Subject: Cat 5e keystone jack, new design

Hello,

We supply network installers with wall plates and patch panels, and we need our own unshielded Cat 5e keystone jack to go in them. We expect to sell 2 million a year.

It must take any RJ45 plug to IEC 60603-7, and snap from behind into our plates. These have an opening 14.8 mm wide and 19.4 to 19.9 mm high in a 1.5 mm sheet, which lies 8.2 mm behind the jack's face. The face is the usual 14.5 x 16 mm. Jacks sit side by side in shallow boxes, so keep each within 22 mm wide, 25 mm high and 50 mm deep.

The installer connects eight solid copper wires, 22 to 26 AWG, with a standard 110 punch-down tool, on a bench. Each wire's place must be shown on the jack. He ties the cable to the jack with a 2.5 mm cable tie. Some customers will want to clip a dust cap over the wires later, so leave something for it to hold. A jack must come out of the plate by hand.

A latched plug must hold a 50 N pull, and so must the tied cable. Each contact carries up to 1.5 A. Near-end crosstalk with a plug in must be 43 dB or better at 100 MHz on every pair combination. The jack works indoors at -10 to 60 °C, and its plastic bodies must be flame class V-0.

Our works makes small connectors. Two limits there: moulds must open in straight lines, with no turning or collapsing cores, and the assembly line can only push pieces together in straight moves, with no screws.

Please send us a design with your reasoning.

Regards,
Purchasing, network products

**Design reasoning**

## What the jack has to survive

Positions are in mm: y back from the face, z up from the nose's underside.

- **Plug pull:** 50 N on the plug's latch, so 25 N on each of two catches.
- **Cable pull:** 50 N to the rear, below whatever the cable is tied to.
- **Punching:** a sharp push on each of eight wires, most of which must bypass the contacts' solder.
- **Plate:** the opening varies by 0.5 mm, so one edge needs a fixed hook and the other a spring.
- **Crosstalk:** an RJ45 plug splits pair 3-6 around pair 4-5. The jack must cancel the coupling that this causes.

## Fitting eight wires behind the port

| Question | Chosen | Alternative | Why it loses |
|---|---|---|---|
| Wire rows | Two rows of four, side by side | One row of eight | At 3.81 pitch it is 31.4 long. Starting at y = 18.5 it ends at 49.9, before any rear wall or cable tie; the limit is 50 |
| Wire slots face | Down, away from the roof | To the rear | The board would stand upright, with the contacts' open chamber behind it instead of a support |
| Contact to wire | Two-layer board | One-layer lead frame | Its paths can't cross, and each change to the crosstalk cancelling needs a new die |
| Body | Nose and housing | One moulding | The contacts must enter their comb from the rear, but the board snaps in from below; one body can't take both straight moves |
| Contact support | Carrier fixed to the nose | Board alone | A thin board has 0.36 of play in the housing, out of a contact lift of 0.5 |

The board lies over the port, with its underside at z = 14.4. The wire towers hang 15.4 below it and end at z = -1.0, inside the height that the plate's hook takes anyway.

## Holding the plug and touching it

The port is 11.9 x 6.8 at the plug's stop, 8.6 behind the face, and its draft opens forwards. Two catches end 2.4 behind the face. Each joins the nose over (1.45 + 1.12) x 2.4 = 6.2 mm², so 25 N shears it at 4 MPa.

Eight springs of 0.62 x 0.4 phosphor bronze slope into the plug's path at 20 degrees. I estimate 1.2 N on a nominal plug. On a lever of about 7 mm that gives 1.2 x 7 / 0.0165 mm³ = 510 MPa, against a yield of about 700. Their tips run in a comb with lanes 0.6 wide for contacts of 0.46.

Neighbouring springs run back at two levels, which reduces their coupling. Their tails enter the board in two staggered rows. In one row, holes of 0.85 at 1.02 pitch would leave only 0.17 of board between them.

## Snapping into the plate

The fixed lug hooks in front of the sheet's lower edge, and the shoulders stop behind it. The lug's rear face and the shoulders are 1.9 apart, for a sheet of 1.5.

The upper edge meets a cantilever on the housing, 9.1 wide and 1.2 thick at its root, with its barb 9 from the root. A 34 degree ramp bends it down by 1.1 to 1.6 mm over the range of openings. With a rigid root this takes 3 x 2400 x 1.31 / 9³ = 13 N/mm, so about 20 N at the barb. The barb's face is undercut by 0.15, so that a levered jack doesn't cam it out.

## Gripping the wires

Each wire is pushed into a blade whose slit is 0.32 wide, narrower than the 0.40 copper of 26 AWG. The plastic slot around it narrows from 1.0 to 0.7 and grips the insulation. Two pointed towers in each row part the twisted pairs, and small pips on them give a dust cap its hold.

Punching pushes the seats against the board. Two ribs and two corner pads carry the load on to the roof. The barb stands 0.9 above the roof, so the jack is laid on the bench with its latch over the edge. The ribs and pads stand 0.1 clear of a nominal board, so that the housing still snaps shut over one that is 1.76 thick. Until the board meets them, the contacts' tails take part of the push: an estimated 30 N with the thinnest board, still to be tested. A pull on a wire goes into a tab on each side of the board and a hook under its rear edge.

The cable is tied under a rear tongue, 11.6 wide and 3.5 thick, with 2.6 between its slope and its lip for the tie.

## Materials and processes at 2 million a year

| Piece | Count | Material | Process, and what it asks |
|---|---|---|---|
| Nose | 1 | PC-ABS V0 | Injection moulded. Cores from front and rear meet at the catches; the windows flare 3 degrees a side so that the cores shut without rubbing |
| Housing | 1 | PC-ABS V0 | Injection moulded. Open under the latch and above the board hook, so both form without lifters; slides form the sides |
| Board | 1 | FR4, 1.6 | Drilled, plated and etched in panels |
| Contact carrier | 1 | PBT-GF30 V0 | Moulded round the eight springs; the tool shuts on them at their two levels |
| Springs | 4 short, 4 long | Phosphor bronze | Blanked and formed, then gold plated; bend radius 1 at the centreline |
| IDC blade | 8 | Phosphor bronze, 0.4 | Progressive die, then tinned; slit no narrower than 0.8 of the thickness |
| IDC seat | 2 | PC V0 | Injection moulded; four blade cores drawn from the base |
| Wiring label | 2 | PET film, 0.1 | Printed and die-cut |

PC-ABS is tough enough for the snaps and stays stiff at 60 °C. Glass-filled PBT keeps the springs at their height. No finished components are bought, only materials such as resin, strip, laminate, film and solder. The cable tie is the installer's.

## Order of assembly

1. Mould the carrier round the springs.
2. Press four blades into each seat.
3. Push the carrier and both seats up to the board, and solder all sixteen tails.
4. Slide the nose on from the front. The carrier's tongues seat in its grooves, and the springs enter the comb.
5. Push the housing down. Its legs snap over teeth on the nose, and its side slots over the board's tabs.
6. Stick on the labels and test.

## Check against the brief

| Target | Verdict |
|---|---|
| 22 x 25 x 50 | Met: 19.1 x 22.2 x 41.9 |
| Face and opening | Met: 14.5 x 16; the latch passes 19.4 to 19.9 |
| RJ45 plug | To be tested with plugs of several makes. The room is 11.9 x 6.8, with 6.2 from catches to stop, but the latch slots' floors are raised for moulding, which leaves the plug's latch less room. Whether the largest latch that the standard allows still fits must be worked out first |
| Plug pull, 50 N | Not yet met, and to be tested. If the jack is held by its housing, the nose's two pegs take part of the load. At 1.4 wide, I estimate that their roots would reach 21 MPa, my limit for a lasting load, at about 45 N. So they are 2.8 wide: even if they then draw half as much load again, they hold 45 x 2 / 1.5 = 60 N. The housing's front bar, which they push on, still has to be checked for that load |
| Cable pull, 50 N | To be tested, with the jack in its plate. In a tongue 2.2 thick I estimate 30 to 40 MPa, also above my 21. At 3.5 it is (3.5 / 2.2)² = 2.53 times as strong in bending, while the pull of a 5.2 thick cable acts 4.35 below its middle instead of 3.7: 40 x 4.35 / 3.7 / 2.53 = 19 MPa. It cools more slowly in the mould for that. From there the pull reaches the plate through the latch's barb, and through the housing's legs, the nose's pegs and the lug |
| 43 dB at 100 MHz | Not yet shown, and to be tested. I estimate about 45 dB with the plug's coupling cancelled, but the model's board has no tracks yet. Their layout must be worked out for every pair combination; the first boards then need tuning on a network analyser |
| 1.5 A | To be tested. A long spring has about 14 milliohms, so 1.5² x 0.014 = 0.03 W. The board's tracks have still to be sized for this current |
| 22 to 26 AWG | To be tested, with a standard 110 tool. 22 AWG opens the slit slightly for good, so a used slot shouldn't be given 26 AWG afterwards |
| Out by hand | Not yet met, and to be tested. The barb needs about 20 N; pressed at the ridge behind the sheet, the short lever needs nearly three times that by the same sum, so a small screwdriver may be needed. The latch must be longer, so that a finger at the ridge can free it. The barb then tips more easily under the cable pull, which has to be tested with it. How long and how thick the latch must be for both has still to be worked out |
| Wire places shown | Met once printed: the labels run beside all eight wires |
| Dust cap | Met: four pips a row |
| -10 to 60 °C | To be tested, above all the latch |
| V-0 | Not yet shown. V-0 grades are called for, but the rating holds only down to a listed thickness. Each grade must be listed or tested down to its piece's thinnest section. In the nose that is the comb's teeth, 0.42 thick and 0.22 at their tips |
| Straight moulds and moves, no screws | Met for the moves and screws. The moulds open in straight lines, but the barb's 0.15 undercut has to spring out of the housing's mould: to be tested |
| 2 million a year | Processes suit it; the number of tools is not costed |

Three more points stay open:

- **Panel latch:** with a rigid root, a bend of 1.6 would strain it by 1.5 x 1.2 x 1.6 / 9² = 3.6%. The roof behind the root gives as well, and I estimate 2.1% at the full 12 degree swing. About 1.6% springs back, so it may take a set. The longer latch must be sized to spring back fully, also when it is pressed at the ridge. In an opening of 19.4 it also stays bent by about 0.4.
- **Board hook:** it strains by about 3% once, as it snaps on. That is more than springs back, so the hold that its barb keeps must be worked out. First samples should be checked for whitening.
- **Telephone plugs:** these lift contacts 1 and 8 further than an RJ45 plug does, and may leave a set of about 0.01 mm.

The model still has the short latch, a front bar that isn't yet checked, and a board without tracks. All three hold up its release.

design.py (build123d, millimetres) builds the pieces and their assembly, and ends with product, the parts list, where each made piece names the folder of its shop programs. Its other words: bodies: what moves as one, the first standing still; joins: how the copies of a body hold; flexible: thin and springy; order: each copy with the way it comes from, and how far; show: about six seconds of the product at work; stands: false if it is held, hung or bolted down; mounted: what a wall, door or bench holds; part_of: the larger machine; limbs: a latch, tab or flap that bends as part of its piece; yearly: how many are made in a year; spec: the ratings, loads, sizes and flows of such a product; tools: tool points with their payload.

FILE: design.py
"""Cat 5e keystone jack, unshielded, with two 110 punch-down rows.

Datum: x from the centre plane, y back from the face, z up from the nose's lower edge.
"""
from math import cos, radians, sin, tan

from build123d import *


draft_angle, shut_angle = 0.5, 3  # of walls, and of edges along which the halves of a mould shut on each other
lean = tan(radians(draft_angle))
wall, gap, fit, edge_r = 1.2, 0.1, 0.05, 0.3

# Keystone face, lug and shoulders, for an opening of 14.8 x 19.4 to 19.9 in a plate 1.5 thick
face_w, face_h, body_w = 14.5, 16, 19.1
lug_w, lug_h, lug_front, lug_y = 11.4, 1.3, 5, 8.2
shoulder_y, shoulder_bevel, body_y = 10.1, 1.1, 12.6
seam_y, seam_z, seam_gap = 6.6, 11.9, 0.1  # the gap is the overtravel of the housing's snaps

# RJ45 port, IEC 60603-7
port_w, port_h, port_z = 11.9, 6.8, 4
catch_y, stop_y = 2.4, 8.6
latch_slots = [(6.3, 2.5), (4.06, 1.05)]
relief_w, relief_h = 12.4, 3.9  # 12.8 would leave too thin a wall
pin_pitch = 1.02
pin_x = [(i - 3.5) * pin_pitch for i in range(8)]

# Nose
title_w, title_h, title_z, title_depth = 12, 3.1, 13.7, 0.3
witness_y, witness_low, witness_top, witness_depth = 2.2, 7.2, 15.4, 0.05
deck_y, peg_x, peg_w, peg_top = 5, 3.7, 2.8, 18.3
wing_y, wing_low, wing_top = 16.9, 0.2, 7.9
front_wall, back_y, window_z = 1.5, 10.4, 5.5
rail_x, lane_w, lane_mouth, comb_h = 4.2, 0.6, 0.8, 0.85  # rails over the plug, and the springs' comb, whose teeth wouldn't fill if higher
guide_x, groove_x, groove_z, groove_h = 5.3, 6.5, 10.2, 1.2  # two tapered grooves seat the contact carrier
core_x, core_z, core_w, core_h = 5.3, 1.95, 1.5, 1.5  # coring beside the latch slots

# Housing
roof_z, cheek_z, skirt_z, apron_z, apron_x = 20, 18.9, 12.2, 10.5, 8.3
bar_y, bar_back, bar_lip, knee_y = 1.7, 3.7, 16.8, 6.3
rear_y, bay_y, ear_y, ear_in, ear_out = 36, 37.7, 38.5, 4.1, 5.8
gusset_front, gusset_back, gusset_z = 17.7, 21.9, 8.4
leg_x, leg_z, leg_tip, leg_root = 7.9, 1.8, 14.9, 15.4
tooth_z, tooth_h, barb, barb_land = 3.2, 1.4, 0.5, 0.3  # snap of each leg
window_w, window_y, slot_w, slot_l = 3.4, 33.5, 4.8, 0.6
rib_t, rib_l, pad_w = 0.95, 13, 1.7  # ribs and corner pads that back the board
catch_l, catch_h, tab_l, tab_x = 13, 1.9, 4, 8.4  # a tab on each side of the board snaps into a slot under the label
hook_t, hook_h, hook_barb = 1, 1.4, 0.6  # hook under the board's rear edge, which tapers from the window's width
anchor_w, anchor_t, anchor_lip, anchor_end, brace_z = 11.6, 3.5, 0.7, 41.9, 17  # strain relief for a 2.5 cable tie

# Keystone panel latch: the plate's edge lies on the seat, between barb and ridge
latch_w, latch_root, root_r, latch_swing = 9.1, 17.2, 0.7, 12
latch_tip, tip_z, crest_y, crest_z = 5.3, 19.2, 7.8, 20.9
seat_z, belly_z, undercut = 19.7, 18.65, 0.15  # the barb's face is undercut, so that a pull doesn't cam it out
ridge_y, ridge_l, ridge_z = 11.8, 1.3, 20.6

# Wiring labels
label_t, label_r, label_margin, label_low = 0.1, 0.6, 0.6, 1.4

# Board
board_z, board_t, board_w, tongue_w = 14.4, 1.6, 15.4, 11.2
board_front, board_step, board_rear = deck_y + 3 * gap, shoulder_y + wall + gap, rear_y - wall
hook_y, hook_z = board_rear + gap, board_z - seam_gap
rib_z = board_z + board_t + seam_gap  # the ribs stand clear, so that the snaps close over a board that is a tenth thicker
tail_top = board_z + board_t + 0.7
spring_hole, blade_slot_w, blade_slot_l = 0.85, 0.7, 2.1  # all plated

# Spring contacts, moulded into their carrier
spring_t, spring_w, contact_w, bend_r = 0.4, 0.62, 0.46, 1  # only the contact and the tail are narrow
bow_y, bow_z, spring_slope, spring_leg, contact_l = 2.9, 12.6, 20, 7.3, 6.1
tail_y, run_slope = (15.5, 17.1), (2, 12)  # short, long: neighbours run at two levels, which halves their crosstalk
bow_free = (5.5, 6)  # each bow is left so many degrees open: 1.2 N on a latched plug, and over 1 N on one that is crimped low
comb_z = bow_z - (bend_r + spring_t / 2) * cos(radians(spring_slope)) - spring_leg * sin(radians(spring_slope))
carrier_y, root_y, carrier_rear, cheek_x = 11, 14, 18.1, 4.2
spring_spots = [(x, tail_y[i % 2]) for i, x in enumerate(pin_x)]

# 110 punch-down seats; depths run down from the board
idc_pitch, row_x, row_y, row_l = 3.81, 4.9, 26.6, 16.2
idc_y = [(i - 1.5) * idc_pitch for i in range(4)]
base_w, tower_w, ledge_w, wire_slot = 5.6, 3.8, 5.4, 1
pinch_w, pinch_d = 0.7, 12.2  # each slot narrows to grip the insulation
base_d, neck_d, ledge_d, band_d, floor_d, tower_d, peak_d = 4.1, 6.3, 7, 8.2, 9.6, 13.8, 15.4
pip_r, pip_h, pip_d, flute_w, flute_depth, flute_d = 1.2, 0.45, 11.1, 1.6, 0.5, 10.2
pocket_w, pocket_l, pocket_d = 1.8, 3, 12.8
blade_spots = [(s * row_x, row_y + y) for s in (-1, 1) for y in idc_y]
blade_pins = [5, 4, 1, 2, 6, 3, 7, 8]  # left row, then right, each from the front

# IDC blades for 22 to 26 AWG: the tapered tines part the insulation and press on the copper, and their tips stay clear of the seat
blade_t, blade_w, tip_w, blade_l, blade_tail = 0.4, 2.9, 2, 12.6, 1.8
grip_w, grip_d, grip_l = 3.26, 1.2, 1.2  # a barb on each edge bites 0.14 into the seat
slit_w, slit_d, slit_r, funnel_w, funnel_l = 0.32, 6.5, 0.15, 1.5, 1.2


def outline(*points):
    return Polygon(*points, align=None)


def symmetric(*half, mode=Mode.ADD):
    """An outline from its right half."""
    return Polygon(*half, *[(-x, y) for x, y in reversed(half)], align=None, mode=mode)


def drafted(sketch, length, neutral):
    """Prisms from a sketch, whose sides close in along the normal of the neutral plane."""
    prisms = []
    for face in sketch.faces():
        with BuildPart(mode=Mode.PRIVATE) as prism:
            extrude(face, length, dir=neutral.z_dir)
            draft(prism.faces().filter_by(neutral, reverse=True), neutral, draft_angle)
        prisms.append(prism.solid())
    return Part(prisms)


def tapered(width, neutral, *side):
    """A prism from its side view, whose flanks close in at the shut-off angle along the normal of the neutral plane."""
    with BuildPart(mode=Mode.PRIVATE) as prism:
        with BuildSketch(Plane.YZ):
            outline(*side)
        extrude(amount=width / 2, both=True)
        draft(prism.faces().filter_by(Axis.X), neutral, shut_angle)
    return prism.part


def port_room():
    """What the plug's body slides into; the standard's sizes hold at the stop, and the draft opens from there."""
    with BuildSketch(Plane.XZ, mode=Mode.PRIVATE) as mouth, Locations((0, port_z + port_h / 2)):
        Rectangle(port_w, port_h)
    with BuildPart(mode=Mode.PRIVATE) as room:
        add(drafted(mouth.sketch, stop_y, Plane((0, stop_y, 0), z_dir=(0, 1, 0))))
        with BuildSketch(Plane.XY.offset(port_z + port_h / 2)):  # side reliefs
            symmetric((relief_w / 2, 0), (relief_w / 2 - 1.5 * gap, stop_y))
        extrude(amount=relief_h / 2, both=True)
    return room.part


def port_windows():
    """Rooms for the plug's latch, under the port, and for the springs, between the rails over it."""
    # Both flare to the rear, so that the mould's cores shut on each other without rubbing
    floor, ceiling = latch_slots[1][1], port_z + port_h
    latch = tapered(latch_slots[0][0], Plane.XZ.offset(-catch_y),
                    (catch_y, floor), (back_y, floor - (back_y - catch_y) * lean), (back_y, window_z + gap), (stop_y, window_z), (catch_y, port_z))
    springs = tapered(2 * rail_x, Plane.XZ.offset(-front_wall),
                      (front_wall, ceiling), (back_y, ceiling - 0.5), (back_y, seam_z + gap), (front_wall, seam_z + gap))
    return [latch, springs]


def slideway():
    """The wedge that the carrier's tongues fill in the nose's grooves."""
    with BuildSketch(Plane.XZ.offset(-wing_y), mode=Mode.PRIVATE) as mouth, Locations((0, groove_z)):
        Rectangle(2 * groove_x, groove_h)
    return drafted(mouth.sketch, wing_y - carrier_y, Plane((0, wing_y, 0), z_dir=(0, -1, 0)))


def make_nose():
    half = port_w / 2
    with BuildPart() as nose:
        with BuildSketch(Plane.YZ):
            outline((0, 0), (lug_y, -lug_y * lean), (body_y, 0), (body_y, seam_z - (body_y - seam_y) * lean), (seam_y, seam_z),
                    (seam_y, face_h), (deck_y, face_h + deck_y * lean), (0, face_h))
        extrude(amount=face_w / 2, both=True)
        fillet(nose.faces().sort_by(Axis.Y)[0].edges(), edge_r)
        # Shallow step in the side
        with BuildSketch(Plane.YZ.offset(face_w / 2)):
            outline((lug_y, -1), (body_y, -1), (body_y, witness_top), (witness_y, witness_top), (witness_y, witness_low), (lug_y, witness_low))
        extrude(amount=-witness_depth, mode=Mode.SUBTRACT)
        # Shoulder and wing, with the slot and tooth for the housing's leg
        with BuildSketch(Plane.YZ.offset(body_w / 2)):
            outline((shoulder_y, wing_low + shoulder_bevel), (shoulder_y + shoulder_bevel, wing_low), (wing_y, wing_low), (wing_y, wing_top),
                    (body_y, wing_top), (body_y, seam_z), (shoulder_y, seam_z))
        extrude(amount=leg_x - wall - gap - body_w / 2)
        fillet(nose.faces().sort_by(Axis.X)[-1].edges().filter_by(Axis.Z).sort_by(Axis.Y)[0], edge_r)
        with BuildSketch(Plane.YZ.offset(leg_x)):
            outline((body_y + gap, leg_z - 0.5), (leg_tip, leg_z - 0.5), (leg_root + fit, wing_top), (body_y, wing_top))
        extrude(amount=2 * wall, mode=Mode.SUBTRACT)
        with BuildSketch(Plane.XZ.offset(-body_y)):
            outline((leg_x, tooth_z), (leg_x + barb, tooth_z), (leg_x + barb, tooth_z + barb_land), (leg_x, tooth_z + tooth_h))
        extrude(amount=body_y - leg_tip)
        # Peg that stands behind the housing's front bar
        with BuildSketch(Plane.YZ.offset(peg_x)):
            outline((bar_back + gap, face_h), (deck_y, face_h), (deck_y, peg_top), (bar_back + 0.5, peg_top), (bar_back + gap, peg_top - 0.5))
        extrude(amount=peg_w / 2, both=True)
        split(bisect_by=Plane.YZ)
        mirror(about=Plane.YZ)
        # Fixed lug
        with BuildSketch(Plane.YZ):
            outline((lug_front, 0), (lug_y - 0.6, -lug_h), (lug_y, -lug_h), (lug_y, 0))
        extrude(amount=lug_w / 2, both=True)
        # Title panel, port, and the latch slots that leave the plug's two catches
        with BuildSketch(Plane.XZ), Locations((0, title_z)):
            Rectangle(title_w, title_h)
        extrude(amount=-title_depth, mode=Mode.SUBTRACT)
        add(port_room(), mode=Mode.SUBTRACT)
        with BuildSketch(Plane.XZ):
            for width, floor in latch_slots:
                symmetric((width / 2, floor), (width / 2, window_z))
        extrude(amount=-catch_y, mode=Mode.SUBTRACT)
        # Rooms that open to the rear: plug latch, spring chamber, coring
        forward = Plane((0, catch_y, 0), z_dir=(0, -1, 0))
        with BuildSketch(Plane.XZ.offset(-wing_y), mode=Mode.PRIVATE) as chamber:
            symmetric((half, seam_z), (half, face_h - wall))
            with Locations((-core_x, core_z), (core_x, core_z)):
                Rectangle(core_w, core_h)
        add(port_windows(), mode=Mode.SUBTRACT)
        add(drafted(chamber.sketch, wing_y - front_wall, forward), mode=Mode.SUBTRACT)
        with BuildSketch(Plane.XY.offset(face_h - 2 * wall)):
            symmetric((half, deck_y), (half, seam_y))
        extrude(amount=3 * wall, mode=Mode.SUBTRACT)
        with BuildSketch(Plane.XY.offset(-lug_h)):
            inner = leg_x - wall - gap
            symmetric((half, back_y), (half + gap, body_y), (inner, body_y), (inner + gap, wing_y))
        extrude(amount=face_h, mode=Mode.SUBTRACT)
        # Guides for the contact carrier
        with BuildSketch(Plane.XZ.offset(-back_y), mode=Mode.PRIVATE) as guides:
            outline((guide_x, wing_top + 0.5), (inner + gap, wing_top - 0.5), (leg_x - gap, wing_top - 0.5), (leg_x - gap, seam_z - fit), (guide_x, seam_z - fit))
            mirror(about=Plane.YZ)
        add(drafted(guides.sketch, wing_y - back_y, Plane((0, back_y, 0), z_dir=(0, 1, 0))))
        add(slideway(), mode=Mode.SUBTRACT)
        # Comb in the plug's stop wall: its teeth are pointed, and lead each spring into its lane
        with BuildSketch(Plane.XZ.offset(-stop_y)):
            with Locations(*[(x, comb_z) for x in pin_x]):
                symmetric((lane_w / 2, 0), (lane_w / 2, comb_h / 2), (lane_mouth / 2, comb_h))
            symmetric((pin_x[-1] + lane_mouth / 2, comb_z + comb_h), (rail_x + gap, seam_z))
        extrude(amount=stop_y - back_y, mode=Mode.SUBTRACT)
    return nose.part


# The housing's side view: up the front bar and cheek; and forward along skirt, gusset, leg and seam
cheek_line = [(bar_y, bar_lip), (knee_y, cheek_z)]
hem_line = [(gusset_back, skirt_z), (gusset_front, gusset_z), (leg_root, wing_top + seam_gap), (leg_tip, leg_z), (body_y + gap + fit, leg_z),
            (body_y + fit, seam_z + seam_gap), (seam_y + gap, seam_z + seam_gap), (seam_y + fit, face_h + seam_gap), (bar_y, face_h + seam_gap)]


def make_housing():
    neutral = Plane.XY.offset(seam_z)
    ceiling, cheek_in = roof_z - wall, face_w / 2 - wall
    with BuildPart() as housing:
        with BuildSketch(mode=Mode.PRIVATE) as plan:
            symmetric((face_w / 2, 0), (face_w / 2, shoulder_y), (body_w / 2 - gap, shoulder_y), (body_w / 2 - gap, rear_y), (ear_out, rear_y),
                      (ear_out, ear_y), (ear_in, ear_y), (ear_in, bay_y))
        add(drafted(plan.sketch, roof_z, neutral))
        fillet(housing.edges().filter_by(lambda e: e.length > roof_z - 1 and abs(e.center().X) > leg_x), edge_r)
        with BuildSketch(Plane.YZ):
            outline(*cheek_line, (body_y, cheek_z), (body_y, roof_z + 1), (ear_y + 1, roof_z + 1), (ear_y + 1, apron_z), (board_rear, apron_z),
                    (board_rear, skirt_z), *hem_line)
        extrude(amount=body_w, both=True, mode=Mode.INTERSECT)
        fillet(housing.faces().sort_by(Axis.Z)[-1].edges(), edge_r - gap)
        with BuildSketch(Plane.XY.offset(apron_z)), Locations((-body_w / 2, rear_y), (body_w / 2, rear_y)):
            Rectangle(body_w - 2 * apron_x, 4 * wall)
        extrude(amount=skirt_z - apron_z, mode=Mode.SUBTRACT)
        with BuildSketch(Plane.XY.offset(apron_z)):  # way for the cable
            symmetric((ear_out - wall, rear_y), (ear_out - wall, ear_y + gap))
        extrude(amount=skirt_z - apron_z, mode=Mode.SUBTRACT)
        # Room for the board and its hook, hollow shoulders, and the opening under the latch
        with BuildSketch(mode=Mode.PRIVATE) as room:
            symmetric((leg_x, body_y + wall), (leg_x, hook_y), (ear_out - wall, hook_y), (ear_out - wall, rear_y + slot_l))
        with BuildSketch(mode=Mode.PRIVATE) as shoulders:
            symmetric((leg_x, shoulder_y + wall), (leg_x, latch_root))
        with BuildSketch(mode=Mode.PRIVATE) as opening:
            symmetric((cheek_in, bar_back), (cheek_in, latch_root + gap))
        for plan, top in ((room, ceiling), (shoulders, cheek_z - wall), (opening, roof_z + 1)):
            add(drafted(plan.sketch, top, neutral), mode=Mode.SUBTRACT)
        # Panel latch: ramp, barb, seat for the plate, and ridge
        with BuildSketch(Plane.YZ) as latch:
            outline((latch_tip, belly_z), (latch_tip, tip_z), (crest_y, crest_z), (lug_y, crest_z), (lug_y - undercut, seat_z), (ridge_y, seat_z),
                    (ridge_y + 0.4, ridge_z), (ridge_y + ridge_l - 0.3, ridge_z), (ridge_y + ridge_l, roof_z), (latch_root + gap, roof_z), (latch_root + gap, ceiling),
                    (ridge_y + ridge_l, ceiling), (ridge_y, belly_z))
            fillet(latch.vertices().filter_by_position(Axis.Y, roof_z + gap, crest_z), edge_r - gap)
        extrude(amount=latch_w / 2, both=True)
        fillet(housing.edges().filter_by(lambda e: abs(abs(e.center().X) - latch_w / 2) < 0.01 and abs(e.center().Y - latch_root) < gap), root_r)
        # Slots for the board's tabs, and the ramps that lead them in
        with BuildSketch(Plane.YZ), Locations((row_y, hook_z + catch_h / 2)):
            Rectangle(catch_l, catch_h)
        extrude(amount=body_w, both=True, mode=Mode.SUBTRACT)
        with BuildSketch(Plane.XZ.offset(-row_y)):
            symmetric((tab_x + gap, skirt_z), (leg_x - gap, hook_z - barb_land))
        extrude(amount=tab_l / 2 + 0.5, both=True, mode=Mode.SUBTRACT)
        # Two ribs and two corner pads carry the punch load from the board to the roof, and leave the side walls free to flex
        with BuildSketch(Plane.XY.offset(ceiling)):
            with Locations((0, row_y - idc_pitch), (0, row_y + idc_pitch)):
                Rectangle(rib_l, rib_t)
            with Locations(*[(s * (leg_x - pad_w / 2), hook_y - rib_t / 2) for s in (-1, 1)]):
                Rectangle(pad_w, rib_t)
        extrude(amount=rib_z - ceiling)
        # Strain relief: the cable is tied under this tongue, which flares and rises to brace its two ears on the side walls
        with BuildPart():
            with BuildSketch(Plane.XY.offset(skirt_z), mode=Mode.PRIVATE) as tongue:
                side, front = body_w / 2 - gap - edge_r, rear_y - 2 * gap
                symmetric((ear_out - edge_r, bay_y - edge_r), (ear_out - edge_r, front), (side, front), (side, rear_y + edge_r),
                          (anchor_w / 2, ear_y + edge_r), (anchor_w / 2, anchor_end))
                fillet(tongue.vertices().group_by(Axis.Y)[-2], wall)
            add(drafted(tongue.sketch, brace_z - skirt_z, Plane.XY.offset(skirt_z)))
            with BuildSketch(Plane.YZ):
                top, lip = skirt_z + anchor_t, anchor_end - anchor_lip
                outline((front, brace_z), (bay_y - wall / 2, brace_z), (ear_y + gap, top), (lip, top), (lip, top + anchor_lip), (anchor_end, top + anchor_lip),
                        (anchor_end, roof_z), (front, roof_z))
            extrude(amount=body_w, both=True, mode=Mode.SUBTRACT)
        # Board hook, between the rear window and the slot behind it
        add(tapered(window_w, Plane.XY.offset(ceiling).reverse(),
                    (hook_y + gap, ceiling), (hook_y + gap / 2, hook_z), (hook_y - hook_barb, hook_z), (hook_y - hook_barb, hook_z - barb_land),
                    (hook_y + gap, hook_z - hook_h), (hook_y + hook_barb, hook_z - hook_h), (hook_y + hook_t, hook_z), (rear_y, ceiling)))
        with BuildSketch(Plane.XY.offset(ceiling)):
            symmetric((window_w / 2, window_y), (window_w / 2, hook_y + gap))
            symmetric((slot_w / 2, rear_y), (slot_w / 2, rear_y + slot_l))
        extrude(amount=wall, mode=Mode.SUBTRACT)
        # Groove in each leg for the nose's tooth
        with BuildSketch(Plane.XZ.offset(-body_y)):
            symmetric((leg_x + barb + gap / 2, tooth_z), (leg_x + barb + gap / 2, tooth_z + tooth_h + seam_gap))
        extrude(amount=body_y - wing_y, mode=Mode.SUBTRACT)
    return housing.part


def blade_pockets():
    """Four pockets whose V ends centre the blades."""
    with BuildSketch(Plane.XY.reverse(), mode=Mode.PRIVATE) as pockets, Locations(*[(0, y) for y in idc_y]):
        flank = pocket_l / 2 - (pocket_w / 2 - 0.3)
        symmetric((0.3, -pocket_l / 2), (pocket_w / 2, -flank), (pocket_w / 2, flank), (0.3, pocket_l / 2))
    return drafted(pockets.sketch, pocket_d, Plane.XY.reverse())


def make_seat():
    peak_w = idc_pitch - wire_slot
    with BuildPart() as seat:
        with BuildSketch(Plane.XZ):
            symmetric((base_w / 2, 0), (base_w / 2, -base_d), (tower_w / 2, -neck_d), (ledge_w / 2, -ledge_d), (ledge_w / 2, -band_d),
                      (tower_w / 2, -band_d), (tower_w / 2, -tower_d), (tower_w / 2 - 0.6, -peak_d))
        extrude(amount=row_l / 2, both=True)
        # Five towers: the two tall ones split the pairs
        with BuildSketch(Plane.YZ) as towers:
            symmetric((row_l / 2, -tower_d), (row_l / 2, 0))
            with Locations(*[(y, 0) for y in idc_y]):
                symmetric((wire_slot / 2, -tower_d), (pinch_w / 2, -pinch_d), (pinch_w / 2, -floor_d), mode=Mode.SUBTRACT)
            fillet(towers.vertices().group_by(Axis.Y)[0].filter_by(lambda v: abs(abs(v.X) - idc_pitch) > peak_w / 2 + gap), 0.5)
            with Locations((-idc_pitch, -tower_d), (idc_pitch, -tower_d)):
                Ellipse(peak_w / 2, peak_d - tower_d)
        extrude(amount=base_w, both=True, mode=Mode.INTERSECT)
        # Pips for a dust cap, and the middle tower's flutes
        with Locations(*[(s * (tower_w / 2 + pip_h - pip_r), y, -pip_d) for s in (-1, 1) for y in (-idc_pitch, idc_pitch)]):
            Sphere(pip_r, rotation=(0, 90, 0))
        with BuildSketch(Plane.XY.offset(-flute_d)), Locations((-tower_w / 2, 0), (tower_w / 2, 0)):
            Rectangle(2 * flute_depth, flute_w)
        extrude(amount=flute_d - tower_d, mode=Mode.SUBTRACT)
        add(blade_pockets(), mode=Mode.SUBTRACT)
    return seat.part


blade_half = [(tip_w / 2, -blade_l), (blade_w / 2, -slit_d), (blade_w / 2, -grip_d - grip_l), (grip_w / 2, -grip_d), (blade_w / 2, -grip_d),
              (blade_w / 2, 0), (blade_tail / 2, 0), (blade_tail / 2, tail_top - board_z - 0.4), (blade_tail / 2 - 0.15, tail_top - board_z)]
slit_half = [(funnel_w / 2, -blade_l), (slit_w / 2, funnel_l - blade_l), (slit_w / 2, -slit_d)]

def make_blade():
    """Lies flat: the tail points to +y, the fork to -y, and the shoulder is at y = 0."""
    with BuildPart() as blade:
        with BuildSketch() as flat:
            symmetric(*blade_half)
            symmetric(*slit_half, mode=Mode.SUBTRACT)  # the funnel's edges cut the insulation
            fillet(flat.vertices().filter_by_position(Axis.Y, -slit_d - gap, -slit_d + gap), slit_r)
        extrude(amount=blade_t / 2, both=True)
    return blade.part


def spring_straights(tail, slope):
    """Lengths of the stem, from the tail's end to the heel, and of the run, from the heel to the bow."""
    slope = radians(slope)
    run = (tail - bow_y - bend_r * (1 + 2 * sin(slope))) / cos(slope)
    return tail_top - bow_z - 2 * bend_r * cos(slope) + run * sin(slope), run

def make_spring(tail, slope):
    stem_l, run_l = spring_straights(tail, slope)
    with BuildPart() as spring:
        with BuildLine(Plane.YZ):
            Line((tail, tail_top), (tail, tail_top - stem_l))
            heel = JernArc((tail, tail_top - stem_l), (0, -1), bend_r, -90 - slope)
            run = PolarLine(heel @ 1, run_l, 180 - slope)
            bow = JernArc(run @ 1, run % 1, bend_r, 180 + slope - spring_slope)
            leg = PolarLine(bow @ 1, spring_leg, -spring_slope)
        with BuildSketch(Plane.XY.offset(tail_top)), Locations((0, tail)):
            Rectangle(spring_w, spring_t)
        sweep()
        # The tail enters the board, and the contact the plug's slot
        for start, way, length in (((0, tail, tail_top), (0, 0, -1), tail_top - board_z), (leg @ 1, -(leg % 1), contact_l)):
            with BuildSketch(Plane(start, x_dir=(1, 0, 0), z_dir=way)):
                Rectangle(2 * spring_w, 2 * spring_t)
                Rectangle(contact_w, 2 * spring_t, mode=Mode.SUBTRACT)
            extrude(amount=length, mode=Mode.SUBTRACT)
    return spring.part


def make_short_spring():
    return make_spring(tail_y[0], run_slope[0])


def make_long_spring():
    return make_spring(tail_y[1], run_slope[1])


def spring_set():
    """The eight springs in their places."""
    pair = make_short_spring(), make_long_spring()
    return [Pos(x, 0, 0) * pair[i % 2] for i, x in enumerate(pin_x)]


def make_carrier():
    low, side = groove_z - groove_h / 2 + gap, guide_x - gap
    with BuildPart() as carrier:
        with BuildSketch(Plane.XY.offset(low), mode=Mode.PRIVATE) as plan:
            symmetric((cheek_x, root_y), (cheek_x, carrier_y), (side, carrier_y), (side, carrier_rear))
        add(drafted(plan.sketch, board_z - low, Plane.XY.offset(groove_z)))
        add(slideway())
        with BuildSketch():
            symmetric((cheek_x, carrier_y), (cheek_x, root_y))
        extrude(amount=groove_z + groove_h, mode=Mode.SUBTRACT)
        add(spring_set(), mode=Mode.SUBTRACT)
    return carrier.part


tab_front, tab_rear = row_y - tab_l / 2, row_y + tab_l / 2
board_half = [(tongue_w / 2, board_front), (tongue_w / 2, board_step - 0.4), (tongue_w / 2 + 0.4, board_step), (board_w / 2, board_step),
              (board_w / 2, tab_front - 0.4), (tab_x, tab_front + 0.4), (tab_x, tab_rear - 0.4), (board_w / 2, tab_rear + 0.4), (board_w / 2, board_rear)]


def make_board():
    with BuildPart() as board:
        with BuildSketch():
            symmetric(*board_half)
            with Locations(*spring_spots):
                Circle(spring_hole / 2, mode=Mode.SUBTRACT)
            with Locations(*blade_spots):
                SlotOverall(blade_slot_l, blade_slot_w, rotation=90, mode=Mode.SUBTRACT)
        extrude(amount=board_t)
    return board.part


label_front, label_rear, label_top = body_y + label_margin, rear_y - label_margin, roof_z - label_margin
label_foot, label_hem = gusset_z + label_low, skirt_z + label_low
label_corners = [(y, z - seam_z) for y, z in [(label_front, label_foot), (gusset_front - 1, label_foot), (gusset_back - 1, label_hem),
                                              (label_rear, label_hem), (label_rear, label_top), (label_front, label_top)]]


def make_label():
    """Lies flat: x runs back along the housing, y up from the seam."""
    with BuildPart() as label:
        with BuildSketch() as film:
            outline(*label_corners)
            fillet(film.vertices(), label_r)
        extrude(amount=label_t / 2, both=True)
    return label.part


if __name__ == "__main__":
    jack = Pos(0, 0, lug_h)
    seat, blade, label = make_seat(), make_blade(), make_label()
    short_spring, long_spring = make_short_spring(), make_long_spring()
    upright = Plane.YZ.location
    label_x = body_w / 2 - gap + label_t / 2
    assembly = Compound(children=[
        jack * make_nose(),  # Nose-1
        jack * make_housing(),  # Housing-1
        jack * Pos(0, 0, board_z) * make_board(),  # Board-1
        jack * make_carrier(),  # Contact carrier-1
        *[jack * Pos(x, 0, 0) * short_spring for x in pin_x[0::2]],  # Short spring contact
        *[jack * Pos(x, 0, 0) * long_spring for x in pin_x[1::2]],  # Long spring contact
        *[jack * Pos(x, y, board_z) * upright * blade for x, y in blade_spots],  # IDC blade
        *[jack * Pos(s * row_x, row_y, board_z) * seat for s in (-1, 1)],  # IDC seat
        *[jack * Pos(s * label_x, 0, seam_z) * Rot(0, -s * draft_angle, 0) * upright * label for s in (-1, 1)],  # Wiring label
    ])

springs = [f"{kind} spring contact-{i}" for i in range(1, 5) for kind in ("Short", "Long")]
blades = [f"IDC blade-{i}" for i in range(1, 9)]
product = {
    "name": "Cat 5e keystone jack",
    "yearly": 2000000,
    "pieces": {
        "Nose": {"folder": "nose", "material": "PC-ABS V0", "finish": "#3f74ad plastic"},
        "Housing": {"folder": "housing", "material": "PC-ABS V0", "finish": "#f0f0f6 plastic"},
        "Board": {"folder": "board", "material": "FR4", "finish": "#b09a1e plastic"},
        "Contact carrier": {"folder": "carrier", "material": "PBT-GF30 V0", "finish": "black plastic"},
        "Short spring contact": {"folder": "short_spring", "material": "phosphor bronze", "finish": "gold", "flexible": True},  # CuSn8, spring temper
        "Long spring contact": {"folder": "long_spring", "material": "phosphor bronze", "finish": "gold", "flexible": True},
        "IDC blade": {"folder": "blade", "material": "phosphor bronze", "finish": "tin"},  # CuSn8, spring temper
        "IDC seat": {"folder": "seat", "material": "PC V0", "finish": "#dcd8c6 plastic"},
        "Wiring label": {"folder": "label", "material": "PET", "finish": "#fbfbf6 plastic"},  # left and right differ in print and sticky side
    },
    "bodies": {"jack": ["Nose-1"]},
    "joins": [
        ["Housing-1", "Nose-1", "snap"],
        ["Housing-1", "Board-1", "snap"],
        *[["Contact carrier-1", pin, "overmould"] for pin in springs],
        *[[pin, "Board-1", "solder"] for pin in springs + blades],
        *[[pin, f"IDC seat-{i // 4 + 1}", "press"] for i, pin in enumerate(blades)],
        *[[f"Wiring label-{i}", "Housing-1", "glue"] for i in (1, 2)],
    ],
    "limbs": [
        {"name": "latch", "of": "Housing-1", "box": [[-latch_w / 2 - gap, latch_tip - gap, belly_z - gap], [latch_w / 2 + gap, latch_root, crest_z + gap]],
         "at": [0, latch_root, roof_z - wall / 2], "axis": [1, 0, 0], "range": [0, latch_swing]},
    ],
    "order": [
        {"group": "contacts", "steps": [{"put": springs}, {"put": ["Contact carrier-1"], "from": [0, 1, 0], "travel": 10}]},
        *[{"group": f"row {i + 1}", "steps": [{"put": [f"IDC seat-{i + 1}"]}, {"put": blades[4 * i:4 * i + 4], "from": [0, 0, 1], "travel": 15}]} for i in (0, 1)],
        {"put": ["Board-1"]},
        *[{"put": [group], "from": [0, 0, -1], "travel": 10} for group in ("@contacts", "@row 1", "@row 2")],
        {"put": ["Nose-1"], "from": [0, -1, 0], "travel": 20},
        {"put": ["Housing-1"], "from": [0, 0, 1], "travel": 25},
        {"put": ["Wiring label-1"], "from": [-1, 0, 0], "travel": 5},
        {"put": ["Wiring label-2"], "from": [1, 0, 0], "travel": 5},
    ],
    "show": [{"move": {"latch": latch_swing}, "seconds": 2}, {"move": {"latch": 0}, "seconds": 0.5},  # snaps into the plate
             {"move": {"latch": latch_swing}, "seconds": 1.5}, {"move": {"latch": 0}, "seconds": 1.5}],  # is pressed to come out
    "stands": False,
    "mounted": ["Nose-1", "Housing-1"],
    "part_of": "patch panel or wall plate",
    "spec": {
        "mates": [["Nose-1", "RJ45 jack"], ["Nose-1", "keystone jack"]],
        "swap": {"pull": [0, 1, 0], "grip": "Housing-1", "release": "latch", "tools": False},
        "size": [body_w, anchor_end, lug_h + crest_z],
        "loads": [{"on": "Nose-1", "newtons": 50, "way": [0, -1, 0], "at": [latch_slots[0][0] / 2, catch_y, lug_h + latch_slots[0][1]]},  # a latched plug is pulled
                  {"on": "Housing-1", "newtons": 50, "way": [0, 1, 0], "at": [0, anchor_end - anchor_lip, lug_h + skirt_z + anchor_t]}],  # and so is the tied cable
        "amps": {"Short spring contact-1": 1.5, "Long spring contact-1": 1.5, "IDC blade-1": 1.5},
    },
}
